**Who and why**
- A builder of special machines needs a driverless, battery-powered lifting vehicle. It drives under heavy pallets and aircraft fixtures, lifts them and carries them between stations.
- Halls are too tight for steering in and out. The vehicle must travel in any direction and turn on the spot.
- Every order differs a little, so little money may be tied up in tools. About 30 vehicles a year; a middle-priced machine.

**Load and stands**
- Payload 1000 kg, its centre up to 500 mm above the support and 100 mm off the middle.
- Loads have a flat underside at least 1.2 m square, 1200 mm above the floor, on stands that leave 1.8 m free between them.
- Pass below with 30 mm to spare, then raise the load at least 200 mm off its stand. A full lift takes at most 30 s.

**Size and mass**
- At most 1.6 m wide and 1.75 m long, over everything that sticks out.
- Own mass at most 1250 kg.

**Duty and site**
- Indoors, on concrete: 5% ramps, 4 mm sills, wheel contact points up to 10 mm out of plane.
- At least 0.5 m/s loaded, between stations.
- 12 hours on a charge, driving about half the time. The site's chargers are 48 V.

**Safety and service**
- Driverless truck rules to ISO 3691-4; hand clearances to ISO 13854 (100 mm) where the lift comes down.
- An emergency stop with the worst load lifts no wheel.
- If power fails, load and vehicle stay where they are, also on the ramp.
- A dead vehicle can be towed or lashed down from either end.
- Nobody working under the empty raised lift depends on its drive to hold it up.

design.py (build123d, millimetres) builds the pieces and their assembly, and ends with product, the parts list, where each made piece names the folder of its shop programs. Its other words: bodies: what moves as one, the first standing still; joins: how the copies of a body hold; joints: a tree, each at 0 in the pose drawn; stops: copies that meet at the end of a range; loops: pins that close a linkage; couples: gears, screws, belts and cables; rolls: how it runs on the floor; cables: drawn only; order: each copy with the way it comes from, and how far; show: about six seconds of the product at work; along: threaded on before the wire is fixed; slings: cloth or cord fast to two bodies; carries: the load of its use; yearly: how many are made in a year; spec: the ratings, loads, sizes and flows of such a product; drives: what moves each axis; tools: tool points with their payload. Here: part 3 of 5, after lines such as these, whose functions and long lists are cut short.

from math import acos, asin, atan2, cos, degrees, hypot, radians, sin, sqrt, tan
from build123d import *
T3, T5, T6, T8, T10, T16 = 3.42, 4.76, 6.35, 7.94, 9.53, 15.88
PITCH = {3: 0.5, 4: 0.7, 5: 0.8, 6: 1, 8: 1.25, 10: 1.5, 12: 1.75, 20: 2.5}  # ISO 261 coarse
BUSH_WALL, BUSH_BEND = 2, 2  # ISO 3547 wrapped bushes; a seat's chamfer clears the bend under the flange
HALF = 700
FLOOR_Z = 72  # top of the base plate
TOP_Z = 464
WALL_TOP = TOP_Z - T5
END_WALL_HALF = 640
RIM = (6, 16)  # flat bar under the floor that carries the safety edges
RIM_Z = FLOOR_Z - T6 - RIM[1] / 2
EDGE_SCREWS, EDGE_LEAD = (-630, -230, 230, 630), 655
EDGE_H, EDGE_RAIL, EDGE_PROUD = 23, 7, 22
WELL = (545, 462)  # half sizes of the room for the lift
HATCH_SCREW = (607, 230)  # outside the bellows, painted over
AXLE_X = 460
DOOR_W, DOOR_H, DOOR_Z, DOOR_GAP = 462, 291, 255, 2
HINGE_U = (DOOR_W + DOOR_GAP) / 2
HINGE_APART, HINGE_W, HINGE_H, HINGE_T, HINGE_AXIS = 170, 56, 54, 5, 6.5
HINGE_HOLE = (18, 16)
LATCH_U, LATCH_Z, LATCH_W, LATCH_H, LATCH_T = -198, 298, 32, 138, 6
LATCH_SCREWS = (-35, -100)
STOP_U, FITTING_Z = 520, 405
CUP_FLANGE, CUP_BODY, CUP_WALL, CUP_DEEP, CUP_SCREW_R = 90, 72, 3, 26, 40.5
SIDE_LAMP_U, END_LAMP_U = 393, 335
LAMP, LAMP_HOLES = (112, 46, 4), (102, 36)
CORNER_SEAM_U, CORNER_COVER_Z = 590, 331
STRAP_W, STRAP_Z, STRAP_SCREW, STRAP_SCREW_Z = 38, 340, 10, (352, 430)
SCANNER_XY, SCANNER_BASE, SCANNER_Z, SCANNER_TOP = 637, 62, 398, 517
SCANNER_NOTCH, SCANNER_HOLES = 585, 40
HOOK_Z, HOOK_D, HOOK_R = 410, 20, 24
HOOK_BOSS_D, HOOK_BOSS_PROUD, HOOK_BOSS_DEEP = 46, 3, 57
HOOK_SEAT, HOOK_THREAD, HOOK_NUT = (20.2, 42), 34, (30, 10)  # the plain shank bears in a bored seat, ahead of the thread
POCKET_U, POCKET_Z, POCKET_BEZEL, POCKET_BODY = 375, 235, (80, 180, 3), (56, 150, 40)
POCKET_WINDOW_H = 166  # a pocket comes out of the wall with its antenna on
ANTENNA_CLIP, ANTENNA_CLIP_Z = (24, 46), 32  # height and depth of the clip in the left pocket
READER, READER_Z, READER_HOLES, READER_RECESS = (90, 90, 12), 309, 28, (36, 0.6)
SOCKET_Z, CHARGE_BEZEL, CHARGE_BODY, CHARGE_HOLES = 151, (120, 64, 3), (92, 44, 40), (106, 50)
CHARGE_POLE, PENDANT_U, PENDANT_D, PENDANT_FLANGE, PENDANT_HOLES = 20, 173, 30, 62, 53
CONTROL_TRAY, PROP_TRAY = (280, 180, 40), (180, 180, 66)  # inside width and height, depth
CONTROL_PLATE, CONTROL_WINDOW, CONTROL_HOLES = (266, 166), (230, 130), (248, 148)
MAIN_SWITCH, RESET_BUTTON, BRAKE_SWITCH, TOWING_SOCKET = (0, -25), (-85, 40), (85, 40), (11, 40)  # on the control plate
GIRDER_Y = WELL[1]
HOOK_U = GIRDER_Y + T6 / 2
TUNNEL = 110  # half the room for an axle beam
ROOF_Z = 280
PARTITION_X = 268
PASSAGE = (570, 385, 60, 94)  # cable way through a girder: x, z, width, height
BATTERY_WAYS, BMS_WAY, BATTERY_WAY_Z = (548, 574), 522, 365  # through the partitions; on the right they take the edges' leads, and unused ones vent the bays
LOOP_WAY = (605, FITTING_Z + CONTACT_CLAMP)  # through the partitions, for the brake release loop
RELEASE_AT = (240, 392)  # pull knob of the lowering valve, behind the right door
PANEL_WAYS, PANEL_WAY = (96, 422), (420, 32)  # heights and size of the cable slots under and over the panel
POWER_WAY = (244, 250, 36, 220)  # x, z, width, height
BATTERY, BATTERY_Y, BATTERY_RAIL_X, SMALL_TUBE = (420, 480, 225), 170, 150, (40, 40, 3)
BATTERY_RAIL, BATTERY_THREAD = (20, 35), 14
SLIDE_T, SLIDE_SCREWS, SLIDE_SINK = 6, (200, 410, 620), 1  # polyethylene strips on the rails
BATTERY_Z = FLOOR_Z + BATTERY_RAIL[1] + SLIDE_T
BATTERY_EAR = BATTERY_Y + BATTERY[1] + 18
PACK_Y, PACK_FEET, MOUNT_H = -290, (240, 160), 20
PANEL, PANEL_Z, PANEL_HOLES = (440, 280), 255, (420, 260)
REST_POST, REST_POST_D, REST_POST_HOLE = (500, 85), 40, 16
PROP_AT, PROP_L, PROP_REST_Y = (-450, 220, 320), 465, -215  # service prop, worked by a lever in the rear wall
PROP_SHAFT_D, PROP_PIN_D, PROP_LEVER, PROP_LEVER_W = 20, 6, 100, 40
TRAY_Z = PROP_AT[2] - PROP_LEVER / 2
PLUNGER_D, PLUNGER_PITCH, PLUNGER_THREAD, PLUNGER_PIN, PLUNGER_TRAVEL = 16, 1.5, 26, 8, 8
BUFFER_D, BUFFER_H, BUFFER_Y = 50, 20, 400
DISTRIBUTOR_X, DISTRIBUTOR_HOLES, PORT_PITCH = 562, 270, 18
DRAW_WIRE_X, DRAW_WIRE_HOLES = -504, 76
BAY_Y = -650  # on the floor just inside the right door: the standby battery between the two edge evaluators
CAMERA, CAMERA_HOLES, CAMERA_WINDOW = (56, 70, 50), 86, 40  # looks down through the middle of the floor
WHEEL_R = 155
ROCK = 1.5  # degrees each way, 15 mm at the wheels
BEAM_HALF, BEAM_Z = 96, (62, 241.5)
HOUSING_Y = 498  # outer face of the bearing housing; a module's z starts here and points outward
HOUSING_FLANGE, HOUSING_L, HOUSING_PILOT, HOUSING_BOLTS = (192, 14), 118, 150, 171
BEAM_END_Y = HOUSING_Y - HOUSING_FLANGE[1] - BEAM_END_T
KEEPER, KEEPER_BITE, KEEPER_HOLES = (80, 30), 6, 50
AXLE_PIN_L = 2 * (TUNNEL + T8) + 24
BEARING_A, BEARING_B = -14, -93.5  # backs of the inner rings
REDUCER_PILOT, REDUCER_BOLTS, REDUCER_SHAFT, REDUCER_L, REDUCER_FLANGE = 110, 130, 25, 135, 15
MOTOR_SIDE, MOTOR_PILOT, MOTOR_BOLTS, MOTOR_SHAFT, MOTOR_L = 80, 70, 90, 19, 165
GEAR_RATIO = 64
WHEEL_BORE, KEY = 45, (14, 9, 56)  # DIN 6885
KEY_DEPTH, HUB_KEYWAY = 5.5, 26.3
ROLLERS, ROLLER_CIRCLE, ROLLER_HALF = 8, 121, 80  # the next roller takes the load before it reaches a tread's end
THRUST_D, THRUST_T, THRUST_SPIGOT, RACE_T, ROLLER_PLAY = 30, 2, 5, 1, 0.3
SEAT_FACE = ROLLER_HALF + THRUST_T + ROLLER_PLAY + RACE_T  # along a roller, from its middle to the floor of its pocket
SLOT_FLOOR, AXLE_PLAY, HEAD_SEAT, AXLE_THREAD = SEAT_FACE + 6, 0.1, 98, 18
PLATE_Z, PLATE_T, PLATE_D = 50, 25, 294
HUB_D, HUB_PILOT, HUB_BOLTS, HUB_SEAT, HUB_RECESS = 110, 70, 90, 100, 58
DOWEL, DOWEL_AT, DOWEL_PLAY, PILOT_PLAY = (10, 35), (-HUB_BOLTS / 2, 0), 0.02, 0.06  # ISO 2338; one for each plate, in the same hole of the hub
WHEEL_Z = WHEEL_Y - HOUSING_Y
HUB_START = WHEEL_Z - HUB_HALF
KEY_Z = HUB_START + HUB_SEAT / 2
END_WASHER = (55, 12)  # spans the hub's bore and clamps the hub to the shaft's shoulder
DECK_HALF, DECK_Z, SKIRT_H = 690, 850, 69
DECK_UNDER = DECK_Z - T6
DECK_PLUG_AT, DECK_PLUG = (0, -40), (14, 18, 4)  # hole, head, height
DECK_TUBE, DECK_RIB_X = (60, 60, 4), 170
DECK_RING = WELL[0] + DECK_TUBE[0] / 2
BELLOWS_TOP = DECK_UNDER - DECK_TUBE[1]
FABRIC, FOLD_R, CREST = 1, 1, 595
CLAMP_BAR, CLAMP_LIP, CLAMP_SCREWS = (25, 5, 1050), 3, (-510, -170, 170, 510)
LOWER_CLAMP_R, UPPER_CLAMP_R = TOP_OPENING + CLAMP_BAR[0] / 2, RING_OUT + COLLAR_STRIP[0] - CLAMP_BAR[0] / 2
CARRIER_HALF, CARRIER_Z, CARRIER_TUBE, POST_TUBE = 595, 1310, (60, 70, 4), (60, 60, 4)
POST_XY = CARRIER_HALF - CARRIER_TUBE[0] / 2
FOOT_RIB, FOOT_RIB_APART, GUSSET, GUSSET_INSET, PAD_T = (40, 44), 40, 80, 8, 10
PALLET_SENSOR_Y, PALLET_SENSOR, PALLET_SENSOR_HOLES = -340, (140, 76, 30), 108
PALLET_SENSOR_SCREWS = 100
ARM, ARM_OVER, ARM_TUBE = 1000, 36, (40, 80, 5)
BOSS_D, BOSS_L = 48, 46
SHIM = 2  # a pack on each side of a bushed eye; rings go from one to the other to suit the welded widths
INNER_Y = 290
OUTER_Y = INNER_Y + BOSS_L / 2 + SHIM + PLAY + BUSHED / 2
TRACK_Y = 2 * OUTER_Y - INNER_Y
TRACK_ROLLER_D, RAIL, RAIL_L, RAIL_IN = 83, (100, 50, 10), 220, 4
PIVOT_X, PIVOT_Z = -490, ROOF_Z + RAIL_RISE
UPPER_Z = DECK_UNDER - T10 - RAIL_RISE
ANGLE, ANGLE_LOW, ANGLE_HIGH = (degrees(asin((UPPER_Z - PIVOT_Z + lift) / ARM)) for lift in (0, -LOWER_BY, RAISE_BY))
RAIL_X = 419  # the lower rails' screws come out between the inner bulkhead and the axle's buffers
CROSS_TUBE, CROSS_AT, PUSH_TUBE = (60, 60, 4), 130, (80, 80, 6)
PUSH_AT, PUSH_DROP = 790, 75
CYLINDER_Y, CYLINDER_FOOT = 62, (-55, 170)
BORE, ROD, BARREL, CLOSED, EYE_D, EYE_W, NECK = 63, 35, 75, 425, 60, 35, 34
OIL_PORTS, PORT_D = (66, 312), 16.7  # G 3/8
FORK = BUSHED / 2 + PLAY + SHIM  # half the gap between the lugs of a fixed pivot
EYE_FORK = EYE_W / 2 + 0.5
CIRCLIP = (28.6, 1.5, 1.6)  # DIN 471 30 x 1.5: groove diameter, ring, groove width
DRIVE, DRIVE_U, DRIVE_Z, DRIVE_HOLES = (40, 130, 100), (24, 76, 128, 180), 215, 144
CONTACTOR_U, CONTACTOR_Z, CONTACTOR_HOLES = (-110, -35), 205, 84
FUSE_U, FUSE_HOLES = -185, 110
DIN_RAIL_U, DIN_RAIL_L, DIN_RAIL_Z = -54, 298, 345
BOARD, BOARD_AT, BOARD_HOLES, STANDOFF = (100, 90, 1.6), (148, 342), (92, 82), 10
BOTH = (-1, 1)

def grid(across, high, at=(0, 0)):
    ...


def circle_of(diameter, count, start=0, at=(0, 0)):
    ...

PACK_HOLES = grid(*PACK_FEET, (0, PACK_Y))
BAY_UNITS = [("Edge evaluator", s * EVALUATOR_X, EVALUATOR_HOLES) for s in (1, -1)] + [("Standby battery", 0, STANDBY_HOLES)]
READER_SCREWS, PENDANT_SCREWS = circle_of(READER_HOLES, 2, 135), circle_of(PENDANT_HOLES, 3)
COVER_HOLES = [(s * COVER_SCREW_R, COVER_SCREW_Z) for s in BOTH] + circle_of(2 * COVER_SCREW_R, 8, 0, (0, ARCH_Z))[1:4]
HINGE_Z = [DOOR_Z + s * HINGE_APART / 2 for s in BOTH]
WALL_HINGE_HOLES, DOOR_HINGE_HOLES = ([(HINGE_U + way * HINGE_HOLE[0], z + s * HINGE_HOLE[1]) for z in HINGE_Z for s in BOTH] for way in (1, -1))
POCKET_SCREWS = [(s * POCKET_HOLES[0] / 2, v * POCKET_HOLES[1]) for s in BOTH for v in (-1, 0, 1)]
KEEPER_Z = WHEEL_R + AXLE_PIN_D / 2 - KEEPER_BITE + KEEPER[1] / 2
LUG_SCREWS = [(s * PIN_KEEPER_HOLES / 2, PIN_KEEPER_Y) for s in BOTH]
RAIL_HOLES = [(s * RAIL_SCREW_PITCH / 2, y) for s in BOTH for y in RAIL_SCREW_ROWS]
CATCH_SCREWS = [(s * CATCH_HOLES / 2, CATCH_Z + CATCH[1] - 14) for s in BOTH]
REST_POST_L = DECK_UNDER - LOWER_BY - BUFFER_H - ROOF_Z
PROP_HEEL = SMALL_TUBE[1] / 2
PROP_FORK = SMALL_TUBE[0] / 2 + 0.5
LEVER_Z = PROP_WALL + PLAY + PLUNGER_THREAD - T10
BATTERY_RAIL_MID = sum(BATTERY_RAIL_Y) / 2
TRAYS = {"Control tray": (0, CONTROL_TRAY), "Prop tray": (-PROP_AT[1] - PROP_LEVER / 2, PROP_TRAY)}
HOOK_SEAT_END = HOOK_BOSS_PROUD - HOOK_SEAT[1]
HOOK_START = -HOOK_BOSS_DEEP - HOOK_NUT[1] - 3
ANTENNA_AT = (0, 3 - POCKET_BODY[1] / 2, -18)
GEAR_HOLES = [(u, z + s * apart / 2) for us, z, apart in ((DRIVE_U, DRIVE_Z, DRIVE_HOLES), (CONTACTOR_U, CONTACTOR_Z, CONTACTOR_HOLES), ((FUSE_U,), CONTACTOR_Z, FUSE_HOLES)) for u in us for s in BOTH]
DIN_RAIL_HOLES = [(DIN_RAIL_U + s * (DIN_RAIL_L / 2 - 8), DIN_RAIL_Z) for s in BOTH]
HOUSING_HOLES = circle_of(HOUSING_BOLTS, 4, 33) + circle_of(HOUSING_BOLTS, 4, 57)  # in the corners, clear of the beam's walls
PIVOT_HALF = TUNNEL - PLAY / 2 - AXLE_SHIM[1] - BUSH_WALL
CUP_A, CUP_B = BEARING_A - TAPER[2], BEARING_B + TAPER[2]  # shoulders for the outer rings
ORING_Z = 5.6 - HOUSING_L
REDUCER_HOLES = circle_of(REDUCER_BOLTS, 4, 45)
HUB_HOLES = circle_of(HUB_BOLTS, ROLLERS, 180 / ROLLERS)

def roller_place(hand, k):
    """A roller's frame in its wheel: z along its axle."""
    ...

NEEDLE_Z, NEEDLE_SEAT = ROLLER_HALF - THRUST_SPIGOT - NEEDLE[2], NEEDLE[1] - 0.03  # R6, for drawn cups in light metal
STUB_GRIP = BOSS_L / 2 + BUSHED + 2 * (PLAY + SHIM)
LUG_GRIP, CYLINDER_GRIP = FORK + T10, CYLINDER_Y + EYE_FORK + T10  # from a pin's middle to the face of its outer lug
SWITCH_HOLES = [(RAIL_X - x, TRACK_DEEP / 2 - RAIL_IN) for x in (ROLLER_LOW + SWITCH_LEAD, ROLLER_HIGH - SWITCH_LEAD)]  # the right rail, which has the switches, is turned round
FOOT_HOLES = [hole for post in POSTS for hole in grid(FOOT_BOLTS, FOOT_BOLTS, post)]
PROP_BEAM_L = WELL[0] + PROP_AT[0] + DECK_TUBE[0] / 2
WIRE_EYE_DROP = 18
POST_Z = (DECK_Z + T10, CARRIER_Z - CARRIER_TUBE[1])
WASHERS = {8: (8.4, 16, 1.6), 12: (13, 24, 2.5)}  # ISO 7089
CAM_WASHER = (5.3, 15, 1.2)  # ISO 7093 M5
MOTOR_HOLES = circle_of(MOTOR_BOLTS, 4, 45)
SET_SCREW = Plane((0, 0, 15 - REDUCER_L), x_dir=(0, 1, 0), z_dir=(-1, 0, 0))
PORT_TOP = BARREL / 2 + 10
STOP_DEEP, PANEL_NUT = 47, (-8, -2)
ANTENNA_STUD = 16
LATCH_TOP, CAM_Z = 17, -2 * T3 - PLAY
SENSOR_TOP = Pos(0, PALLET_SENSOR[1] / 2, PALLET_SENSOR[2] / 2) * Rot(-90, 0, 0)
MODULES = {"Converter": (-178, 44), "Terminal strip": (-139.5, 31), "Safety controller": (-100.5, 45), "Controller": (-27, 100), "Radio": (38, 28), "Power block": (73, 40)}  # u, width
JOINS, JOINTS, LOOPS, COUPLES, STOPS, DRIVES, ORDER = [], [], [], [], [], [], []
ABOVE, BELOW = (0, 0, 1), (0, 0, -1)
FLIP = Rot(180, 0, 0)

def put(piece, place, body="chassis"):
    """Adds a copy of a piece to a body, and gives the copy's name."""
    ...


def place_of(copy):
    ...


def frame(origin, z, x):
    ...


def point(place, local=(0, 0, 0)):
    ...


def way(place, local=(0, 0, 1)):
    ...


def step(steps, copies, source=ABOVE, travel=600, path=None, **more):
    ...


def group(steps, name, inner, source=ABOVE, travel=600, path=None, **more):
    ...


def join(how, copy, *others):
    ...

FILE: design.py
def fasten(steps, piece, place, spots, z=0, body="chassis", travel=45):
    """Screws or nuts that go in along the z of a place."""
    step(steps, [put(piece, place * Pos(u, v, z), body) for u, v in spots], way(place), travel)


def hinge(name, on, moves, place, **more):
    JOINTS.append({"name": name, "type": "hinge", "on": on, "moves": moves, "at": point(place), "axis": way(place), **more})


def across(x, y, z, side=1):
    """A frame whose z runs across the vehicle."""
    return frame((x, y, z), (0, side, 0), (1, 0, 0))


TURN = [Rot(0, 0, 90 * k) for k in range(4)]
FACES = [turn * across(0, -HALF, 0, -1) for turn in TURN]  # right, front, left, rear: x along the wall, y up, z out
RIGHT, FRONT, LEFT, REAR = FACES
ENDS = TURN[::2]

# Chassis weldment: MAG fillet welds; the shell's seams are stitched from inside; lugs are welded with a mandrel through their eyes
base = put("Base plate", Pos(0, 0, FLOOR_Z - T6))
ORDER.append({"put": [base]})
rims = [put("Side rim", face * Pos(0, RIM_Z, -RIM[0])) for face in (RIGHT, LEFT)]
step(ORDER, rims, BELOW, 60)
inner_bulkheads = [put("Inner bulkhead", end * frame((AXLE_X - TUNNEL - T8, 0, 0), (1, 0, 0), (0, 1, 0))) for end in ENDS]
step(ORDER, inner_bulkheads)
join("weld", base, *rims, *inner_bulkheads)
EYE_LUGS = [s * (CYLINDER_Y + t * (EYE_FORK + T10 / 2)) for s in BOTH for t in BOTH]
for y in sorted(EYE_LUGS, key=abs):
    keel = put("Keel", across(0, y + T10 / 2, 0, -1))
    step(ORDER, keel)
    join("weld", keel, base, *inner_bulkheads)
roofs = [put(name, end * Pos(0, 0, ROOF_Z - T8)) for name, end in zip(("Front roof", "Rear roof"), ENDS)]
step(ORDER, roofs)
girders = [put("Right girder", across(0, -GIRDER_Y, 0, -1)), put("Left girder", across(0, GIRDER_Y + T6, 0, -1))]
step(ORDER, girders)
join("weld", base, *girders)
floors = []
for end, name, part, inner, face, corners in zip(ENDS, ("front", "rear"), roofs, inner_bulkheads, (FRONT, REAR), ((RIGHT, LEFT), (LEFT, RIGHT))):
    floor, outer = put("End floor", end * Pos(0, 0, FLOOR_Z - T6)), put("Outer bulkhead", end * frame((AXLE_X + TUNNEL, 0, 0), (1, 0, 0), (0, 1, 0)))
    rims = [put("End rim", face * Pos(0, RIM_Z, -RIM[0]))] + [put("Corner rim", side * Pos(0, RIM_Z, -RIM[0]) * half) for side, half in zip(corners, ENDS)]
    steps = [{"put": [floor]}]
    step(steps, outer)
    step(steps, rims[0], BELOW, 60)
    step(steps, rims[1:], BELOW, 60)
    group(ORDER, f"{name} floor", steps, BELOW, 300)
    join("weld", floor, outer, *rims, *girders)
    join("weld", part, inner, outer, *girders)
    floors.append(floor)
PROP = frame(PROP_AT, (-1, 0, 0), (0, -1, 0))
prop_lugs = [put("Prop lug", PROP * Pos(0, 0, s * (PROP_FORK + T10 / 2) - T10 / 2)) for s in BOTH]
prop_stop = put("Prop stop", Pos(PROP_AT) * across(0, PROP_HEEL + T6, 0, -1))
step(ORDER, prop_lugs)
step(ORDER, prop_stop)
for part in prop_lugs:
    join("weld", part, roofs[1], prop_stop)
lugs = [put("Chassis lug", across(PIVOT_X, s * INNER_Y + t * (FORK + T10 / 2) + T10 / 2, PIVOT_Z, -1)) for s in BOTH for t in BOTH]
posts = [put("Rest post", Pos(x, y, ROOF_Z)) for x, y in grid(2 * REST_POST[0], 2 * REST_POST[1])]
step(ORDER, lugs + posts)
join("weld", roofs[1], *lugs, *posts[:2])
join("weld", roofs[0], *posts[2:])
battery_rails = [put("Battery rail", frame((s * BATTERY_RAIL_X, BATTERY_RAIL_MID, FLOOR_Z + BATTERY_RAIL[1] / 2), (0, 1, 0), (-1, 0, 0))) for s in BOTH]
step(ORDER, battery_rails, (0, 1, 0))
battery_stop = put("Battery stop", frame((0, BATTERY_Y - SMALL_TUBE[0] / 2, BATTERY_Z - SLIDE_T + SMALL_TUBE[1] / 2), (1, 0, 0), (0, 1, 0)))
step(ORDER, battery_stop)
join("weld", base, *battery_rails)
join("weld", battery_stop, *battery_rails)


def hinge_pads(face, side, body="chassis"):
    return [put("Hinge pad", face * Pos(HINGE_U + side * HINGE_HOLE[0], z, -T3 - T6), body) for z in HINGE_Z]


side_walls, shelves = [], []
for turn, face, end_face, girder in zip(ENDS, (RIGHT, LEFT), (REAR, FRONT), girders):
    partitions = [put("Partition", turn * frame((s * (PARTITION_X + T3 / 2) + T3 / 2, 0, 0), (-1, 0, 0), (0, -1, 0))) for s in BOTH]
    step(ORDER, partitions)
    wall = put("Side wall", face * Pos(0, 0, -T3))
    step(ORDER, wall)
    side_walls.append(wall)
    behind = [put("Arch frame", face * Pos(s * AXLE_X, 0, -T3 - T5)) for s in BOTH]
    behind += [put("Door stop", face * Pos(-DOOR_W / 2 - DOOR_GAP, DOOR_Z, -2 * T3)), put("Corner strap", face * Pos(-CORNER_SEAM_U, 0, -T3) * Rot(0, 180, 0))]
    step(ORDER, behind)
    pads = hinge_pads(face, 1)
    step(ORDER, pads)
    join("weld", wall, base, *floors, *partitions, *behind, *pads)
    join("weld", girder, *partitions)
    shelves.append([behind[-1], put("Corner strap", end_face * Pos(END_WALL_HALF, 0, -T3 - T5))])
end_walls = [put("Rear wall", REAR * Pos(0, 0, -T3)), put("Front wall", FRONT * Pos(0, 0, -T3))]

trays = [put(name, REAR * Pos(u, TRAY_Z, -T3 - size[2])) for name, (u, size) in TRAYS.items()]
steps = [{"put": end_walls[:1]}]
step(steps, trays, way(REAR, BELOW), 40)
join("weld", end_walls[0], *trays)
group(ORDER, "rear wall", steps)
step(ORDER, end_walls[1])
for wall, floor, face, turn, straps in zip(end_walls, floors[::-1], (REAR, FRONT), ENDS[::-1], shelves):
    bosses = [put("Hook boss", face * Pos(s * HOOK_U, HOOK_Z, 0)) for s in BOTH]
    step(ORDER, bosses, way(face), 90)
    step(ORDER, straps[1])
    join("weld", wall, floor, *side_walls, *girders, *bosses, straps[1])
    for boss, girder in zip(bosses, girders if face is FRONT else girders[::-1]):
        join("weld", boss, girder)
    shelf = put("Scanner shelf", turn * Pos(0, 0, SCANNER_Z - T5))
    step(ORDER, shelf)
    join("weld", shelf, *straps)
top = put("Top plate", Pos(0, 0, WALL_TOP))
tabs = [put("Hatch tab", end * Pos(HATCH_SCREW[0], s * (HATCH_SCREW[1] + 20), WALL_TOP - T6) * Rot(0, 0, 90 - 90 * s)) for end in ENDS for s in BOTH]
lid = [{"put": [top]}]
step(lid, tabs, BELOW, 40)
group(ORDER, "top", lid)
join("weld", top, *tabs, *side_walls, *end_walls, *girders)

# Fittings of the shell. Every screw that has no locknut goes in with medium thread locker.
step(ORDER, [put("Floor grommet", Pos(x, y, FLOOR_Z - T6)) for x, y in grid(2 * EDGE_LEAD, 2 * EDGE_LEAD)], BELOW, 30)
for side in BOTH:
    for s in BOTH:
        ways = [(y, BATTERY_WAY_Z) for y in ((*BATTERY_WAYS, BMS_WAY) if s < 0 < side else BATTERY_WAYS)] + [LOOP_WAY]
        step(ORDER, [put("Grommet", frame((s * PARTITION_X, side * y, z), (s, 0, 0), (0, 1, 0))) for y, z in ways], path=[(-s * 70, 0, 0), (0, 0, -40), (0, side * 300, 0)])
trims = [put("Passage trim", place_of(girder) * Pos(s * PASSAGE[0], PASSAGE[1], 0)) for girder in girders for s in BOTH]
trims += [put("Panel way trim", place_of(girders[0]) * Pos(0, z, 0)) for z in PANEL_WAYS]
trims += [put("Power way trim", place_of(girders[0]) * Pos(s * POWER_WAY[0], POWER_WAY[1], 0)) for s in BOTH]
ORDER.append({"put": trims, "in_place": "opened"})
for face, kind in zip(FACES, ("Side", "End") * 2):
    place = face * Pos(0, RIM_Z, 0)
    step(ORDER, [put(f"{kind} edge rail", place), put(f"{kind} edge rubber", place)], way(face), 60)
    fasten(ORDER, "Button screw M5x12", place * FLIP, [(u, 0) for u in EDGE_SCREWS], RIM[0], travel=20)
    for s in BOTH:
        place = face * Pos(s * (SIDE_LAMP_U if kind == "Side" else END_LAMP_U), FITTING_Z, 0)
        step(ORDER, [put("Lamp base", place), put("Lamp lens", place)], way(face), 40)
        fasten(ORDER, "Button screw M3x8", place, grid(*LAMP_HOLES), LAMP[2])
for face, end in ((FRONT, "front"), (REAR, "rear")):
    for s in BOTH:
        place = face * Pos(s * HOOK_U, HOOK_Z, 0)
        step(ORDER, put("Hook", place * Rot(0, -90, 0)), way(face), 110)
        step(ORDER, put("Hook nut", place * Pos(0, 0, -HOOK_BOSS_DEEP) * FLIP), path=[way(face, (0, 0, -16)), way(face, (-s * 60, 0, 0)), way(face, (0, 0, -130)), (0, 0, 400)])
for face, side in ((RIGHT, "right"), (LEFT, "left")):
    for s in BOTH:
        place, name = face * Pos(s * STOP_U, FITTING_Z, 0), f"{side} stop {1 + (s > 0)}"
        seat = place * Pos(0, 0, CUP_WALL - CUP_DEEP)
        button = [{"put": [put("Stop cup", place)]}]
        step(button, [put("Stop body", seat), put("Stop head", seat, name)], way(face), 60)
        step(button, put("Panel nut", seat * Pos(0, 0, -CUP_WALL - PANEL_NUT[1])), way(face, BELOW), 30)
        step(button, put("Stop contacts", seat), way(face, BELOW), 30)
        group(ORDER, name, button, way(face), 120)
        fasten(ORDER, "Button screw M3x8", place, circle_of(2 * CUP_SCREW_R, 4, 45), CUP_WALL)
        JOINTS.append({"name": name, "type": "slide", "on": "chassis", "moves": name, "at": point(seat, (0, 0, 8)), "axis": way(face, BELOW), "range": [0, 5]})
for end in ENDS:
    place = end * Pos(SCANNER_XY, SCANNER_XY, SCANNER_Z) * Rot(0, 0, 45)
    step(ORDER, [put("Scanner base", place), put("Scanner head", place)], ABOVE, 250)
    fasten(ORDER, "Button screw M5x12", place * FLIP, circle_of(SCANNER_HOLES, 2, 90), T5, travel=20)
    place = end * Pos(DISTRIBUTOR_X, 0, ROOF_Z)
    step(ORDER, put("Distributor", place), path=[(0, 0, 10), way(end, (20, 0, 0)), (0, 0, 400)])
    fasten(ORDER, "Button screw M4x10", place, [(0, s * DISTRIBUTOR_HOLES / 2) for s in BOTH], 3)
place = Pos(0, 0, FLOOR_Z) * TURN[1]
step(ORDER, put("Floor camera", place))
fasten(ORDER, "Button screw M4x8", place, circle_of(CAMERA_HOLES, 2, 90), 3)
for s in BOTH:
    place = FRONT * Pos(s * POCKET_U, POCKET_Z, 0)
    foot = place * frame(ANTENNA_AT, (0, 1, 0), (1, 0, 0))
    pocket = put("Antenna pocket", place)
    steps = [{"put": [pocket]}]
    step(steps, put("Antenna", foot), path=[(0, 0, ANTENNA_STUD + 2), (60, 0, 0)])
    for piece, z in (("Washer M8", -3), ("Locknut M8", -3 - WASHERS[8][2])):
        step(steps, put(piece, foot * Pos(0, 0, z) * FLIP), BELOW, 30)
    group(ORDER, f"antenna {1 + (s > 0)}", steps, path=[(1, 0, 0), (0, 0, (POCKET_WINDOW_H - POCKET_BODY[1]) / 2 - 1), (60, 0, 0)])
    fasten(ORDER, "Button screw M3x8", place, POCKET_SCREWS, POCKET_BEZEL[2])
clip = put("Antenna clip", FRONT * Pos(POCKET_U, POCKET_Z + ANTENNA_CLIP_Z, POCKET_BEZEL[2] - POCKET_BODY[2]))
step(ORDER, clip, way(FRONT), 60)
join("glue", clip, pocket)
place = FRONT * Pos(0, READER_Z, 0)
step(ORDER, put("Docking reader", place), way(FRONT), 40)
fasten(ORDER, "Button screw M3x16", place, READER_SCREWS, READER[2] - READER_RECESS[1])
place = FRONT * Pos(0, SOCKET_Z, 0)
step(ORDER, [put("Charge bezel", place), put("Charge socket", place)], way(FRONT), 70)
fasten(ORDER, "Button screw M3x8", place, grid(*CHARGE_HOLES), CHARGE_BEZEL[2])
place = FRONT * Pos(PENDANT_U, SOCKET_Z, 0)
step(ORDER, put("Pendant socket", place), way(FRONT), 60)
fasten(ORDER, "Button screw M3x8", place, PENDANT_SCREWS, 4)
CONTROLS = {
    MAIN_SWITCH: ("Main switch knob", "Main switch nut", "Main switch body"),
    RESET_BUTTON: ("Reset button", "Reset nut", "Reset contacts"),
    BRAKE_SWITCH: ("Brake switch", "Brake switch nut", "Brake switch contacts"),
}
CONSOLE = REAR * Pos(0, TRAY_Z, T3 - CONTROL_TRAY[2])
steps = [{"put": [put("Control plate", CONSOLE * Pos(0, 0, -T3))]}]
for spot, (outside, nut, inside) in CONTROLS.items():
    place = CONSOLE * Pos(*spot, 0)
    step(steps, put(outside, place), way(REAR), 50)
    step(steps, put(nut, place * Pos(0, 0, -T3 - PANEL_NUT[1])), way(REAR, BELOW), 40)
    step(steps, put(inside, place), way(REAR, BELOW), 40)
place = CONSOLE * Pos(*TOWING_SOCKET, 0)
step(steps, put("Towing socket", place), way(REAR), 50)
step(steps, put("Towing socket nut", place * Pos(0, 0, -T3 - PANEL_NUT[1])), way(REAR, BELOW), 40)
group(ORDER, "controls", steps, way(REAR), 130)
fasten(ORDER, "Button screw M4x8", CONSOLE, grid(*CONTROL_HOLES), travel=60)
place = Pos(DRAW_WIRE_X, 0, ROOF_Z)
step(ORDER, put("Draw-wire encoder", place), path=[(0, 0, 10), (20, 0, 0), (0, 0, 600)])
fasten(ORDER, "Button screw M4x10", place, [(0, s * DRAW_WIRE_HOLES / 2) for s in BOTH], 3)
step(ORDER, [put("Buffer", place_of(post) * Pos(0, 0, REST_POST_L)) for post in posts], ABOVE, 40)
axle_buffers = [put("Buffer", Pos(AXLE_X, s * BUFFER_Y, ROOF_Z - T8) * FLIP) for s in BOTH]
step(ORDER, axle_buffers, BELOW, 300)
prop_rest = put("Buffer", Pos(PROP_AT[0], PROP_REST_Y, ROOF_Z))
prop = put("Prop", frame(PROP_AT, (0, -1, 0), (1, 0, 0)), "prop")
prop_shaft, prop_lever = put("Prop shaft", PROP, "prop"), put("Prop lever", PROP * Pos(0, 0, LEVER_Z), "prop")
prop_pin = put("Spring pin", Pos(PROP_AT), "prop")
PLUNGER = PROP * Pos(-PROP_LEVER, 0, LEVER_Z + T10)
plunger = [put("Plunger body", PLUNGER, "prop"), put("Plunger pin", PLUNGER, "prop lock")]
step(ORDER, prop_rest)
step(ORDER, prop, path=[(0, -5, 0), (0, 0, 600)])
crank = [{"put": [prop_shaft]}]
step(crank, prop_lever, way(PROP), 40)
join("weld", prop_lever, prop_shaft)
group(ORDER, "prop crank", crank, way(PROP), 340)
step(ORDER, prop_pin)
join("press", prop_pin, prop, prop_shaft)
step(ORDER, plunger, way(PROP), 60)
for s in BOTH:
    place = Pos(s * BATTERY_RAIL_X, 0, BATTERY_Z - SLIDE_T)
    step(ORDER, put("Slide strip", place), path=[(0, 0, 10), (0, 600, 0)])
    fasten(ORDER, "Countersunk screw M5x10", place, [(0, y) for y in SLIDE_SCREWS], SLIDE_T - SLIDE_SINK)


def wheel_module(steps, name, axle, place, hand):
    """One drive and its Mecanum wheel, fitted to the end of an axle beam."""
    wheel, rotor, out, inward = f"{name} wheel", f"{name} rotor", way(place), way(place, BELOW)
    housing, shaft = put("Bearing housing", place, axle), put("Wheel shaft", place, wheel)
    module = [{"put": [housing]}]
    cup_a, cup_b = place * Pos(0, 0, CUP_A), place * Pos(0, 0, CUP_B) * FLIP
    outer = [put("Bearing cup", cup_a, axle), put("Bearing cone", cup_a, wheel)]
    inner = [put("Bearing cup", cup_b, axle), put("Bearing cone", cup_b, wheel)]
    seal = put("Shaft seal", place * FLIP, axle)
    step(module, outer, out, 60)
    step(module, seal, out, 30)
    step(module, shaft, out, 130)
    step(module, inner, inward, 70)
    step(module, put("Bearing nut", place * Pos(0, 0, BEARING_B - 11), wheel), inward, 50)
    join("press", housing, outer[0], inner[0], seal)
    join("press", shaft, outer[1], inner[1])
    step(module, put("O-ring", place * Pos(0, 0, ORING_Z - 0.8), axle), inward, 20)
    gear, motor = place * Pos(0, 0, -HOUSING_L), place * Pos(0, 0, -HOUSING_L - REDUCER_L)
    reducer = [put("Reducer case", gear, axle), put("Reducer output", gear, wheel), put("Reducer input", gear, rotor)]
    step(module, reducer, inward, 80)
    fasten(module, "Cap screw M8x25", gear * FLIP, REDUCER_HOLES, REDUCER_FLANGE, axle, 160)
    drive = [put("Motor case", motor, axle), put("Motor rotor", motor, rotor)]
    step(module, drive, inward, 60)
    fasten(module, "Cap screw M6x20", motor * FLIP, MOTOR_HOLES, 8, axle, 190)
    fasten(module, "Set screw M5x8", gear * Location(SET_SCREW), [(0, 0)], MOTOR_SHAFT / 2 + 8, rotor, 100)
    key = put("Key", place * frame((WHEEL_BORE / 2 - KEY_DEPTH, 0, KEY_Z), (1, 0, 0), (0, 0, 1)), wheel)
    step(module, key, way(place, (1, 0, 0)), 100)
    group(steps, f"{name} module", module, out, 480)
    fasten(steps, "Cap screw M10x30", place, HOUSING_HOLES, 0, axle, 140)

    centre = place * Pos(0, 0, WHEEL_Z)
    hub = put("Hub", centre, wheel)
    build, treads = [{"put": [hub]}], []
    for side in (centre, centre * FLIP):
        dowel = put("Dowel", side * Pos(*DOWEL_AT, PLATE_Z - DOWEL[1] / 2), wheel)
        step(build, dowel, way(side), 60)
        join("press", dowel, hub)
        step(build, put("Right-hand plate" if hand > 0 else "Left-hand plate", side * Pos(0, 0, PLATE_Z), wheel), way(side), 60)
    fasten(build, "Cap screw M8x35", centre * FLIP, HUB_HOLES, PLATE_Z + PLATE_T, wheel)
    for k in range(ROLLERS):
        roller, body = centre * roller_place(hand, k), f"{name} roller {k + 1}"
        core, tread = put("Roller core", roller, body), put("Tread", roller, body)
        parts = [{"put": [core]}]
        step(parts, tread, way(roller), 190)
        join("overmould", tread, core)
        for end in (roller, roller * FLIP):
            needles = put("Needle bearing", end * Pos(0, 0, NEEDLE_Z), body)
            thrust = put("Thrust ring", end * Pos(0, 0, ROLLER_HALF), body)
            step(parts, needles, way(end), 40)
            step(parts, thrust, way(end), 20)
            join("press", core, needles, thrust)
        step(parts, put("Roller axle", roller, wheel), way(roller), 190)
        for end in (roller, roller * FLIP):
            step(parts, put("Thrust washer", end * Pos(0, 0, SEAT_FACE - RACE_T), wheel), way(end), 20)
        group(build, body, parts, way(roller, (1, 0, 0)), 110)
        for end in (roller, roller * FLIP):
            fasten(build, "Cap screw M8x20", end, [(0, 0)], HEAD_SEAT, wheel)
        hinge(body, wheel, body, roller)
        treads.append(tread)
    fasten(build, "Cap screw M8x35", centre, HUB_HOLES, PLATE_Z + PLATE_T, wheel)  # last, once the outer plate has settled to the axles
    group(steps, wheel, build, out, 130)
    washer = place * Pos(0, 0, HUB_START + HUB_SEAT)
    step(steps, put("End washer", washer, wheel), out, 90)
    fasten(steps, "Cap screw M12x35", washer, [(0, 0)], END_WASHER[1], wheel, 110)
    hinge(wheel, axle, wheel, across(*point(place, (0, 0, CUP_A))))
    hinge(rotor, axle, rotor, across(*point(motor, (0, 0, -55))))
    COUPLES.append({"follows": rotor, "drive": wheel, "ratio": GEAR_RATIO, "between": [reducer[2], reducer[1]], "unit": True})
    DRIVES.append({"joint": wheel, "by": drive, "rated": 136, "peak": 272, "speed": 281, "brake": True})
    return [wheel, *treads]


# Axles: the front beam rocks on its pin, the rear one is bolted up over two packers
WHEELS = []
for end, name, body, ahead in zip(ENDS, ("front", "rear"), ("front axle", "chassis"), (1, -1)):
    beam = end * Pos(AXLE_X, 0, 0)
    bottom = put("Beam bottom", beam * Pos(0, 0, BEAM_Z[0] - T5), body)
    axle = [{"put": [bottom]}]
    webs = [put("Beam web", beam * frame((s * (BEAM_HALF - T8 / 2) - T8 / 2, 0, 0), (1, 0, 0), (0, 1, 0)), body) for s in BOTH]
    step(axle, webs, ABOVE, 200)
    pivot = beam * frame((0, 0, WHEEL_R), (1, 0, 0), (0, 1, 0))
    pivot_tube = put("Pivot tube", pivot, body)
    step(axle, pivot_tube, way(pivot), 260)
    cap = put("Beam top", beam * Pos(0, 0, BEAM_Z[1] - T8), body)
    step(axle, cap, ABOVE, 60)
    for web in webs:
        join("weld", web, bottom, cap, pivot_tube)
    for s in BOTH:
        plate = put("Beam end", beam * across(0, s * BEAM_END_Y, WHEEL_R, s), body)
        step(axle, plate, way(place_of(plate)), 60)
        join("weld", plate, *webs, bottom, cap)
    for side in (pivot, pivot * FLIP):
        bush = put("Axle bush", side * Pos(0, 0, PIVOT_HALF), body)
        step(axle, bush, way(side), 50)
        join("press", bush, pivot_tube)
    for s, side in zip(BOTH, ("right", "left")):
        WHEELS.append(wheel_module(axle, f"{name} {side}", body, frame((ahead * AXLE_X, s * HOUSING_Y, WHEEL_R), (0, s, 0), (-ahead, 0, 0)), ahead * s))
    if body == "chassis":
        step(axle, [put("Axle packer", beam * Pos(0, s * BUFFER_Y, BEAM_Z[1])) for s in BOTH], ABOVE, 100)
    group(ORDER, f"{name} axle", axle, BELOW, 330)
    step(ORDER, [put("Axle shim pack", side * Pos(0, 0, PIVOT_HALF + BUSH_WALL), body) for side in (pivot, pivot * FLIP)], BELOW, 130)
    face = end * frame((AXLE_X - TUNNEL - T8, 0, 0), (-1, 0, 0), (0, -1, 0))
    step(ORDER, put("Axle pin", face * Pos(0, WHEEL_R, 0)), path=[way(face, (0, 0, AXLE_PIN_L)), (0, 0, 600)])
    step(ORDER, put("Keeper", face * Pos(0, KEEPER_Z, 0)))
    fasten(ORDER, "Cap screw M8x16", face, [(s * KEEPER_HOLES / 2, KEEPER_Z) for s in BOTH], T8)
    if body == "chassis":
        fasten(ORDER, "Cap screw M8x50", beam, [(0, s * BUFFER_Y) for s in BOTH], ROOF_Z, travel=400)
    else:
        hinge("rock", "chassis", body, pivot, range=[-ROCK, ROCK])
        STOPS += [{"joint": "rock", "at": s * ROCK, "between": [cap, buffer]} for s, buffer in zip(BOTH, axle_buffers)]

# Power pack, battery and electrical panel
PACK = Pos(0, PACK_Y, FLOOR_Z + MOUNT_H)
step(ORDER, [put("Rubber mount", Pos(x, y, FLOOR_Z)) for x, y in PACK_HOLES])
step(ORDER, put("Power pack", PACK))
fasten(ORDER, "Locknut M8", PACK, grid(*PACK_FEET), 5, travel=600)
step(ORDER, [put("Locknut M8", Pos(x, y, FLOOR_Z - T6) * FLIP) for x, y in PACK_HOLES], BELOW, 30)
BACK = across(0, -GIRDER_Y - T6, 0, -1)
GEAR = BACK * Pos(0, 0, T6)
panel = [{"put": [put("Panel", BACK)]}]
step(panel, [put("Servo drive", GEAR * Pos(u, DRIVE_Z, 0)) for u in DRIVE_U] + [put("Contactor", GEAR * Pos(u, CONTACTOR_Z, 0)) for u in CONTACTOR_U] + [put("Fuse holder", GEAR * Pos(FUSE_U, CONTACTOR_Z, 0))], way(GEAR), 130)
fasten(panel, "Button screw M4x8", GEAR, GEAR_HOLES, 3, travel=130)
din_rail = put("DIN rail", GEAR * Pos(DIN_RAIL_U, DIN_RAIL_Z, 0))
step(panel, din_rail, way(GEAR), 130)
fasten(panel, "Button screw M4x6", GEAR, DIN_RAIL_HOLES, 1, travel=130)
for name, (u, _) in list(MODULES.items())[::-1]:
    module = put(name, GEAR * Pos(u, DIN_RAIL_Z, 0))
    step(panel, module, (-1, 0, 0), u + 280)
    join("clamp", module, din_rail)
BOARD_PLACE = GEAR * Pos(*BOARD_AT, STANDOFF)
fasten(panel, "Standoff", GEAR, grid(*BOARD_HOLES, BOARD_AT), travel=130)
step(panel, put("Output board", BOARD_PLACE), way(GEAR), 130)
fasten(panel, "Button screw M3x6", BOARD_PLACE, grid(*BOARD_HOLES), BOARD[2], travel=130)
group(ORDER, "panel", panel, way(GEAR), 320)
fasten(ORDER, "Button screw M5x12", GEAR, grid(*PANEL_HOLES, (0, PANEL_Z)), travel=300)
for piece, x, apart in BAY_UNITS:
    place = Pos(x, BAY_Y, FLOOR_Z) * TURN[1]
    step(ORDER, put(piece, place), path=[(0, 0, 50), way(RIGHT, (0, 0, 150))])
    fasten(ORDER, "Button screw M4x8", place, circle_of(apart, 2, 90), 3, travel=100)

# Hatches and bellows; it lies folded on the chassis until the deck is on
for end in ENDS:
    step(ORDER, put("Hatch", end * Pos(0, 0, WALL_TOP)))
    fasten(ORDER, "Hatch screw", end, [(HATCH_SCREW[0], s * HATCH_SCREW[1]) for s in BOTH], TOP_Z)
BELLOWS = [put("Bellows half", end * Rot(0, 0, 45)) for end in ENDS]
skirt = [{"put": BELLOWS[:1]}]
step(skirt, BELLOWS[1], way(place_of(BELLOWS[1]), (1, 0, 0)), 100)
join("sew", *BELLOWS)
group(ORDER, "bellows", skirt)
for turn in TURN:
    place = turn * Pos(0, LOWER_CLAMP_R, TOP_Z + FABRIC)
    step(ORDER, put("Clamp bar", place), ABOVE, 400)
    fasten(ORDER, "Button screw M4x12", place, [(u, 0) for u in CLAMP_SCREWS], CLAMP_BAR[1], travel=400)

# Scissor: the inner frame is pinned to the chassis, the outer one to the deck
INNER_FRAME = Pos(PIVOT_X, 0, PIVOT_Z) * Rot(0, -ANGLE, 0)
OUTER_FRAME = Pos(PIVOT_X, 0, UPPER_Z) * Rot(0, ANGLE, 0)


def bushes(steps, seat, place, body):
    for side in (place, place * FLIP):
        bush = put("Pivot bush", side * Pos(0, 0, BOSS_L / 2), body)
        step(steps, bush, way(side), 30)
        join("press", bush, seat)


def shim(steps, place, z, body, source, travel):
    step(steps, put("Shim pack", place * Pos(0, 0, z), body), source, travel)


def circlip(steps, boss, body):
    place = place_of(boss)
    shim(steps, place, STUB_GRIP - SHIM, body, way(place), 12)
    step(steps, put("Circlip", place * Pos(0, 0, STUB_GRIP + (CIRCLIP[2] - CIRCLIP[1]) / 2), body), way(place), 12)


def scissor_frame(body, place, y, tubes, bushed):
    """Each arm is welded to its bosses and bored; then two are joined by their cross tubes, on mandrels through the bores. Gives the steps, the cross tubes, the plain bosses and the bosses for bushes."""
    crosses = [put(piece, place * across(a, 0, 0), body) for piece, a in tubes]
    steps, plain, seats = [], {}, []
    for s, side in zip(BOTH, ("right", "left")):
        arm = put("Arm", place * frame((ARM / 2, s * y, 0), (1, 0, 0), (0, 1, 0)), body)
        bosses = {a: put("Bush boss" if a in bushed else "Pin boss", place * across(a, s * y, 0, s), body) for a in (0, ARM / 2, ARM)}
        bored = [{"put": [arm]}]
        step(bored, bosses.values(), (0, s, 0), 70)
        group(steps, f"{body} {side} arm", bored, (0, s, 0), 100)
        if s < 0:
            step(steps, crosses, (0, 1, 0), 100)
        join("weld", arm, *crosses, *bosses.values())
        plain.update({(s, a): boss for a, boss in bosses.items() if a not in bushed})
        seats += [bosses[a] for a in bushed]
    return steps, crosses, plain, seats


def stub_pin(steps, boss, body, side):
    pin = put("Stub pin", place_of(boss), body)
    step(steps, pin, (0, -side, 0), 130)
    join("press", pin, boss)


def track_roller(steps, name, boss, body, side):
    place = place_of(boss) * Pos(0, 0, OUTER_Y - INNER_Y)
    stub_pin(steps, boss, body, side)
    shim(steps, place_of(boss), BOSS_L / 2, body, (0, side, 0), 80)
    roller = put("Track roller", place, name)
    parts = [{"put": [roller]}]
    bushes(parts, roller, place, name)
    group(steps, name, parts, (0, side, 0), 80)
    circlip(steps, boss, body)
    hinge(name, body, name, across(*point(place)))
    return point(place)


scissor, crosses, inner_bosses, seats = scissor_frame("inner frame", INNER_FRAME, INNER_Y, [("Inner cross tube", CROSS_AT), ("Push tube", PUSH_AT)], [0])
for y in sorted(EYE_LUGS, key=abs):
    push_lug = put("Push lug", INNER_FRAME * across(PUSH_AT, y - T10 / 2, -PUSH_DROP), "inner frame")
    step(scissor, push_lug, way(INNER_FRAME, BELOW), 80)
    join("weld", push_lug, crosses[1])
for seat in seats:
    bushes(scissor, seat, place_of(seat), "inner frame")
outer, _, outer_bosses, seats = scissor_frame("outer frame", OUTER_FRAME, OUTER_Y, [("Outer cross tube", CROSS_AT), ("Outer cross tube", ARM - CROSS_AT)], [0, ARM / 2])
for seat in seats:
    bushes(outer, seat, place_of(seat), "outer frame")
group(scissor, "outer frame", outer, way(INNER_FRAME, (1, 0, 0)), 1100)
hinge("arms", "chassis", "inner frame", across(PIVOT_X, 0, PIVOT_Z, -1), range=[ANGLE_LOW - ANGLE, ANGLE_HIGH - ANGLE])
hinge("cross", "inner frame", "outer frame", INNER_FRAME * across(ARM / 2, 0, 0), range=[2 * (ANGLE_LOW - ANGLE), 2 * (ANGLE_HIGH - ANGLE)])
hinge("level", "outer frame", "deck", across(PIVOT_X, 0, UPPER_Z, -1), range=[ANGLE_LOW - ANGLE, ANGLE_HIGH - ANGLE])
for s, side in zip(BOTH, ("right", "left")):
    shim(scissor, place_of(inner_bosses[s, ARM / 2]), BOSS_L / 2, "inner frame", ABOVE, 100)
    stub_pin(scissor, inner_bosses[s, ARM / 2], "inner frame", s)
    circlip(scissor, inner_bosses[s, ARM / 2], "inner frame")
    for level, bosses, body, track in (("lower", outer_bosses, "outer frame", "chassis"), ("upper", inner_bosses, "inner frame", "deck")):
        name = f"{level} {side} roller"
        LOOPS.append({"between": [track, name], "type": "slot", "at": track_roller(scissor, name, bosses[s, ARM], body, s), "axis": [0, 1, 0], "along": [1, 0, 0]})

# Cylinders


def cylinder_line(angle):
    """Length between the pins, and slope, at an angle of the arms."""
    x, _, z = point(Pos(PIVOT_X - CYLINDER_FOOT[0], 0, PIVOT_Z - CYLINDER_FOOT[1]) * Rot(0, -angle, 0), (PUSH_AT, 0, -PUSH_DROP))
    return hypot(x, z), degrees(atan2(z, x))


LENGTH, TILT = cylinder_line(ANGLE)
STROKE, SWING = zip(*[(length - LENGTH, tilt - TILT) for length, tilt in map(cylinder_line, (ANGLE_LOW, ANGLE_HIGH))])
CYLINDERS = [Pos(CYLINDER_FOOT[0], s * CYLINDER_Y, CYLINDER_FOOT[1]) * Rot(0, -TILT, 0) for s in BOTH]
for place, side, name in zip(CYLINDERS, ("right", "left"), ("lift", "left lift")):
    barrel, rod = f"{side} barrel", f"{side} rod"
    unit = [put("Cylinder barrel", place, barrel), put("Cylinder rod", place * Pos(LENGTH - CLOSED, 0, 0), rod)]
    cylinder = [{"put": unit}]
    step(cylinder, [put(piece, place * Pos(x, 0, PORT_TOP), barrel) for piece, x in zip(("Burst valve", "Breather"), OIL_PORTS)], way(place), 40)
    group(ORDER, f"{side} cylinder", cylinder, ABOVE, 700)
    hinge(barrel, "chassis", barrel, across(*point(place), -1), range=list(SWING))
    JOINTS.append({"name": name, "type": "slide", "on": barrel, "moves": rod, "at": point(place, (OIL_PORTS[1], 0, 0)), "axis": way(place, (1, 0, 0)), "range": list(STROKE)})
    LOOPS.append({"between": [rod, "inner frame"], "at": point(place, (LENGTH, 0, 0)), "axis": [0, 1, 0]})
    DRIVES.append({"joint": name, "by": unit, "rated": 15200, "peak": 16800, "speed": 7, "brake": True})
hinge("prop", "chassis", "prop", PROP, range=[0, 90], after={"lift": STROKE[1], "prop lock": PLUNGER_TRAVEL}, holds_by=[plunger[1], trays[1]])
JOINTS.append({"name": "prop lock", "type": "slide", "on": "prop", "moves": "prop lock", "at": point(PLUNGER), "axis": way(PLUNGER), "range": [0, PLUNGER_TRAVEL]})
STOPS += [{"joint": "prop", "at": 0, "between": [prop, prop_rest]}, {"joint": "prop", "at": 90, "between": [prop, prop_stop]}]


def through_pin(piece, lug_place, side, grip, body, then, clear=70):
    """lug_place: the pin's middle, with -z toward the foot of its lugs."""
    place = lug_place * frame((0, 0, 0), (0, side, 0), (-side, 0, 0))
    if piece == "Lug pin":
        for cheek in (place, place * FLIP):
            shim(ORDER, cheek, FORK - SHIM, body, way(lug_place), 250)
    step(ORDER, put(piece, place, body), path=[way(place, (0, 0, 2 * grip + 46)), *then])
    step(ORDER, put("Pin keeper", place * Pos(0, 0, grip), body), path=[way(lug_place, (45, 0, 0)), way(place, (0, 0, clear)), *then])
    step(ORDER, [put("Cap screw M6x16", place * Pos(u, v, grip + T8), body) for u, v in LUG_SCREWS], path=[way(place, (0, 0, clear)), *then])


def fit_rail(name, place, body, path, travel):
    """A rail, welded to its foot and screwed down."""
    foot, rail = put("Rail foot", place, body), put("Rail", place * Pos(0, 0, T10), body)
    steps = [{"put": [foot]}]
    step(steps, rail, way(place), 40)
    join("weld", rail, foot)
    group(ORDER, name, steps, path=path)
    fasten(ORDER, "Washer M8", place, RAIL_HOLES, T10, body, travel)
    fasten(ORDER, "Button screw M8x20", place, RAIL_HOLES, T10 + WASHERS[8][2], body, travel)


through_pin("Cylinder pin", Pos(CYLINDER_FOOT[0], 0, CYLINDER_FOOT[1]), 1, CYLINDER_GRIP, "chassis", [(0, 0, 700)], 24)
group(ORDER, "scissor", scissor, path=[way(CYLINDERS[0], (80, 0, 0)), (0, 0, 700)])
through_pin("Cylinder pin", INNER_FRAME * Pos(PUSH_AT, 0, -PUSH_DROP) * FLIP, 1, CYLINDER_GRIP, "inner frame", [(0, 0, -60), (200, 0, 0)])
for s, side in zip(BOTH, ("right", "left")):
    through_pin("Lug pin", Pos(PIVOT_X, s * INNER_Y, PIVOT_Z), s, LUG_GRIP, "chassis", [(0, 0, 700)])
    place = Pos(RAIL_X, s * TRACK_Y, ROOF_Z) * Rot(0, 0, 90 - 90 * s)
    fit_rail(f"lower {side} rail", place, "chassis", [(-200, 0, 0), (0, 0, 700)], 300)
    if s < 0:
        SWITCHES = [place * Pos(x, y, T10 + RAIL[0]) for x, y in SWITCH_HOLES]
        step(ORDER, [put("Limit switch", spot) for spot in SWITCHES], ABOVE, 60)
        step(ORDER, [put("Switch nut", spot) for spot in SWITCHES], ABOVE, 60)
step(ORDER, put("Release knob", BACK * Pos(*RELEASE_AT, 0)), path=[way(BACK, (0, 0, 100)), (-40, 0, -30), way(BACK, (0, 0, 300))])
step(ORDER, put("Battery", Pos(0, BATTERY_Y, BATTERY_Z)), path=[(0, 0, 1), (0, 640, 0)])

fasten(ORDER, "Cap screw M6x20", Pos(0, BATTERY_EAR, BATTERY_Z), [(s * BATTERY_RAIL_X, 0) for s in BOTH], 4, travel=30)
place = LEFT * Pos(0, 0, GIRDER_Y + T6 - HALF)
step(ORDER, put("Battery catch", place), way(LEFT), 300)
fasten(ORDER, "Cap screw M6x12", place, CATCH_SCREWS, T6, travel=300)

# Deck
plate = put("Deck plate", Pos(0, 0, DECK_UNDER), "deck")
deck, middle = [{"put": [plate]}], DECK_UNDER - DECK_TUBE[1] / 2
beams = [put("Deck beam", turn * frame((0, DECK_RING, middle), (-1, 0, 0), (0, 1, 0)), "deck") for turn in ENDS]
ribs = [put("Deck rib", turn * frame((DECK_RING, 0, middle), (0, 1, 0), (1, 0, 0)), "deck") for turn in ENDS]
ribs += [put("Deck rib", across(s * DECK_RIB_X, 0, middle), "deck") for s in BOTH]
lugs = [put("Deck lug", across(PIVOT_X, s * OUTER_Y + t * (FORK + T10 / 2) - T10 / 2, UPPER_Z), "deck") for s in BOTH for t in BOTH]
pads = [put("Rail pad", Pos(RAIL_X, s * OUTER_Y, DECK_UNDER - T10 * (s > 0)) * Rot(90 - 90 * s, 0, 0), "deck") for s in BOTH]
skirts = [put("Skirt", turn * across(0, T3 - DECK_HALF, 0, -1), "deck") for turn in TURN]
WIRE_EYE = (DRAW_WIRE_X, 0, DECK_UNDER - WIRE_EYE_DROP)
tab = put("Wire tab", Pos(WIRE_EYE) * across(0, T8 / 2, 0, -1), "deck")
bolt_pads = [put("Bolt pad", Pos(x, y, DECK_UNDER) * FLIP, "deck") for x, y in FOOT_HOLES]
prop_beam = put("Prop beam", frame((PROP_BEAM_L / 2 - WELL[0], PROP_AT[1], middle), (1, 0, 0), (0, 1, 0)), "deck")
for parts in (bolt_pads, beams, ribs, [*lugs, *pads, tab, prop_beam], skirts[::2], skirts[1::2]):
    step(deck, parts, BELOW, 120)
    join("weld", plate, *parts)
for beam in beams:
    join("weld", beam, *ribs)
join("weld", ribs[1], *lugs, prop_beam)
prop_seat = put("Prop seat", Pos(*PROP_AT[:2], BELLOWS_TOP) * FLIP, "deck")
strips = [put("Collar strip", turn * Pos(0, 0, BELLOWS_TOP), "deck") for turn in TURN]
step(deck, [prop_seat, *strips], BELOW, 120)
for part, beam in zip([prop_seat, *strips], (prop_beam, beams[0], ribs[1], beams[1], ribs[0])):
    join("weld", part, beam)
for pad in pads:
    join("weld", pad, ribs[0], ribs[3])
group(ORDER, "deck", deck, ABOVE, 200)
for s, side in zip(BOTH, ("right", "left")):
    through_pin("Lug pin", Pos(PIVOT_X, s * OUTER_Y, UPPER_Z) * FLIP, -s, LUG_GRIP, "deck", [(0, 0, -80), (0, s * 400, 0)])
    place = Pos(RAIL_X, s * OUTER_Y, DECK_UNDER - T10) * Rot(0, 180, 90 - 90 * s)
    fit_rail(f"upper {side} rail", place, "deck", [(0, s * 70, 0), (0, 0, -120)], 120)
for turn in TURN:
    place = turn * Pos(0, -UPPER_CLAMP_R, BELLOWS_TOP - FABRIC) * Rot(0, 180, 0)
    step(ORDER, put("Clamp bar", place, "deck"), path=[(0, 0, -30), way(turn, (0, -150, 0))])
    fasten(ORDER, "Button screw M4x12", place, [(u, 0) for u in CLAMP_SCREWS], CLAMP_BAR[1], "deck", 250)

# Carrier
BEAM_MID = CARRIER_Z - CARRIER_TUBE[1] / 2
beams = [put("Sensor beam" if k == 0 else "Carrier beam", turn * frame((-POST_XY, 0, BEAM_MID), (0, 1, 0), (1, 0, 0)), "deck") for k, turn in enumerate(TURN)]
carrier = [{"put": beams[:1]}]
for k in range(1, 4):
    step(carrier, beams[k], ABOVE, 120)
for k, turn in enumerate(TURN):
    corner = turn * Pos(-POST_XY, -POST_XY, 0)
    post, foot = put("Carrier post", corner * Pos(0, 0, sum(POST_Z) / 2), "deck"), put("Carrier foot", corner * Pos(0, 0, DECK_Z), "deck")
    side, inset = CARRIER_TUBE[0] / 2, GUSSET_INSET - CARRIER_TUBE[0] / 2
    gussets = [put("Gusset", corner * frame((side, inset, POST_Z[1]), (0, 1, 0), (1, 0, 0)), "deck"), put("Gusset", corner * frame((inset + T6, side, POST_Z[1]), (-1, 0, 0), (0, 1, 0)), "deck")]
    ribs = [put("Foot rib", corner * about * across(side, s * FOOT_RIB_APART / 2 + T6 / 2, POST_Z[0], -1), "deck") for about in TURN for s in BOTH]
    for parts in ([post], gussets, ribs, [foot]):
        step(carrier, parts, BELOW, 550)
    join("weld", beams[k], beams[(k + 1) % 4], gussets[1])
    join("weld", beams[(k + 1) % 4], gussets[0])
    join("weld", post, beams[k], beams[(k + 1) % 4], foot, *gussets, *ribs)
    join("weld", foot, *ribs)
PADS = [put("Pad", TURN[k - 1] * Pos(0, 0, CARRIER_Z), "deck") for k in range(4)]
for pad, beam in zip(PADS, beams):
    step(carrier, pad, ABOVE, 40)
    join("glue", pad, beam)
SENSOR = frame((CARRIER_TUBE[0] - CARRIER_HALF, PALLET_SENSOR_Y, BEAM_MID), (1, 0, 0), (0, 1, 0))
step(carrier, put("Pallet sensor", SENSOR, "deck"), ABOVE, 120)
fasten(carrier, "Button screw M4x8", SENSOR, [(s * PALLET_SENSOR_HOLES / 2, 0) for s in BOTH], 3, "deck")
fasten(carrier, "Cap screw M6x12", SENSOR * SENSOR_TOP, circle_of(PALLET_SENSOR_SCREWS, 2), 0, "deck")  # their heads guard the sensor's window
group(ORDER, "carrier", carrier, ABOVE, 60)
fasten(ORDER, "Washer M12", Pos(0, 0, POST_Z[0]), FOOT_HOLES, 0, "deck")
fasten(ORDER, "Cap screw M12x35", Pos(0, 0, POST_Z[0]), FOOT_HOLES, WASHERS[12][2], "deck")

# Covers and doors
step(ORDER, put("Deck plug", Pos(*DECK_PLUG_AT, DECK_UNDER), "deck"), ABOVE, 30)
COVER_TILT = 12
for face, end_face, side in ((RIGHT, REAR, "right"), (LEFT, FRONT, "left")):
    for s in BOTH:
        place = face * Pos(s * AXLE_X, 0, -T3)
        tilted = {"at": point(face, (0, RIM_Z + EDGE_H / 2, 0)), "axis": way(face, (1, 0, 0)), "angle": COVER_TILT}  # its tongue goes behind the safety edge first
        step(ORDER, put("Wheel cover", place), path=[way(face * Rot(COVER_TILT, 0, 0), (0, 30, 0)), way(face, (0, 0, 60))], turn=tilted)
        fasten(ORDER, "Button screw M4x8", place, COVER_HOLES, T3)
    step(ORDER, put("Corner cover", face * Pos(0, 0, -T3)), way(face, (-sqrt(0.5), 0, sqrt(0.5))), 80)
    fasten(ORDER, "Button screw M4x8", face, [(-CORNER_SEAM_U - STRAP_SCREW, z) for z in STRAP_SCREW_Z])
    fasten(ORDER, "Button screw M4x8", end_face, [(END_WALL_HALF + STRAP_SCREW, z) for z in STRAP_SCREW_Z])
    body, latch, place = f"{side} door", f"{side} latch", face * Pos(LATCH_U, LATCH_Z, 0)
    leaf, pads = put("Door", face * Pos(0, 0, -T3), body), hinge_pads(face, -1, body)
    door = [{"put": [leaf]}]
    step(door, pads, way(face, BELOW), 20)
    join("weld", leaf, *pads)
    lock = [put("Latch body", place, body), put("Latch handle", place, latch)]
    step(door, lock, way(face), 40)
    fasten(door, "Button screw M4x8", place * FLIP, [(0, -v) for v in LATCH_SCREWS], T3, body)
    step(door, put("Latch cam", place * Pos(0, 0, CAM_Z - T3), latch), way(face, BELOW), 20)
    fasten(door, "Cam washer", place * FLIP, [(0, 0)], T3 - CAM_Z, latch)
    fasten(door, "Button screw M5x8", place * FLIP, [(0, 0)], T3 - CAM_Z + CAM_WASHER[2], latch)
    hooked = {"at": point(face, (-DOOR_W / 2, DOOR_Z, -T3)), "axis": [0, 0, 1], "angle": -2}  # the cam goes behind its stop first
    group(ORDER, body, door, path=[way(face, (25, 0, 0)), way(face, (0, 0, 60))], turn=hooked)
    for z in HINGE_Z:
        step(ORDER, [put("Wall leaf", face * Pos(HINGE_U, z, 0)), put("Door leaf", face * Pos(HINGE_U, z, 0), body)], way(face), 40)
    fasten(ORDER, "Countersunk screw M5x16", face, WALL_HINGE_HOLES, HINGE_T)
    fasten(ORDER, "Countersunk screw M5x16", face, DOOR_HINGE_HOLES, HINGE_T, body)
    hinge(body, "chassis", body, Pos(point(face, (HINGE_U, DOOR_Z, HINGE_AXIS))), range=[0, 175], after={latch: 90})
    hinge(latch, body, latch, place, range=[0, 90], holds_by=lock)


# ---------------------------------------------------------------- product

YELLOW = "#ffb400 paint"
S235, S355, SHAFTING = "mild steel S235", "structural steel S355", "hardened shaft steel"
MADE = {
    (S235, YELLOW): "Base plate, End floor, End rim, Side rim, Corner rim, Hinge pad, Inner bulkhead, Outer bulkhead, Keel, Front roof, Rear roof, Right girder, Left girder, Chassis lug, Rest post, Prop lug, Prop stop, Battery rail, Battery stop, Partition, Side wall, Arch frame, Door stop, Corner strap, Scanner shelf, Front wall, Rear wall, Control tray, Prop tray, Control plate, Hook boss, Top plate, Hatch tab, Hatch, Wheel cover, Corner cover, Door, Deck plate, Skirt, Deck beam, Deck rib, Collar strip, Prop beam, Prop seat, Deck lug, Bolt pad, Wire tab, Rail pad, Carrier foot, Carrier post, Carrier beam, Sensor beam, Foot rib, Gusset",
    (S235, "dark grey paint"): "Beam web, Beam top, Beam bottom, Beam end, Pivot tube",
    (S355, "dark grey paint"): "Arm, Bush boss, Pin boss, Inner cross tube, Outer cross tube, Push tube, Push lug",
    (S235, "zinc steel"): "Keeper, Pin keeper, Axle packer, Latch cam, Battery catch, Prop shaft, Prop lever",
    (S355, "zinc steel"): "Rail, Rail foot",
    ("aluminium 6061-T6", "black anodised aluminium"): "Right-hand plate, Left-hand plate",
    (S235, "#d8141e paint"): "Prop",
    ("aluminium 6063-T6", "black anodised aluminium"): "Clamp bar",
    ("steel C45", "blackened steel"): "Bearing housing, Hub, Track roller",
    ("steel C45", "ground steel"): "Stub pin",
    ("steel C45", "zinc steel"): "End washer",
    ("alloy steel 42CrMo4", "bright steel"): "Wheel shaft",
    ("alloy steel 42CrMo4", "#d8141e paint"): "Hook",
    (SHAFTING, "ground steel"): "Axle pin, Lug pin, Cylinder pin, Roller axle",
    ("aluminium 6061-T6", "aluminium"): "Roller core, Panel",
    ("TPU", "#55574f plastic"): "Tread",
    ("sintered bronze", "bronze"): "Thrust ring",
    ("HDPE", "white plastic"): "Slide strip",
    ("acetal (POM)", "black plastic"): "Stop cup",
    ("PA12", "black plastic"): "Antenna pocket, Antenna clip",
    ("fabric", "#26282c fabric"): "Bellows half",
    ("rubber NBR", "black rubber"): "Pad",
    ("FR4", "green"): "Output board",
}
PIECES = {name: {"folder": name.lower().replace(" ", "_").replace("-", "_"), "material": material, "finish": finish} for (material, finish), names in MADE.items() for name in names.split(", ")}


def thread(d, z0, z1, spots=((0, 0),), male=False, pitch=None):
    return [{"male": male, "d": d, "pitch": pitch or PITCH[d], "from": [x, y, z0], "to": [x, y, z1]} for x, y in spots]


def buy(name, *parts):
    """parts: piece, material, finish, grams and, if it has any, its threads."""
    for piece, material, finish, grams, *threads in parts:
        PIECES[piece] = {"bought": name, "material": material, "finish": finish, "grams": grams, **({"threads": threads[0]} if threads else {})}


PIECES["Hook"]["threads"] = [{"male": True, "d": HOOK_D, "pitch": PITCH[HOOK_D], "from": [HOOK_START, 0, 0], "to": [HOOK_START + HOOK_THREAD, 0, 0]}]
PIECES["Hook boss"]["threads"] = thread(HOOK_D, HOOK_SEAT_END, -HOOK_BOSS_DEEP)
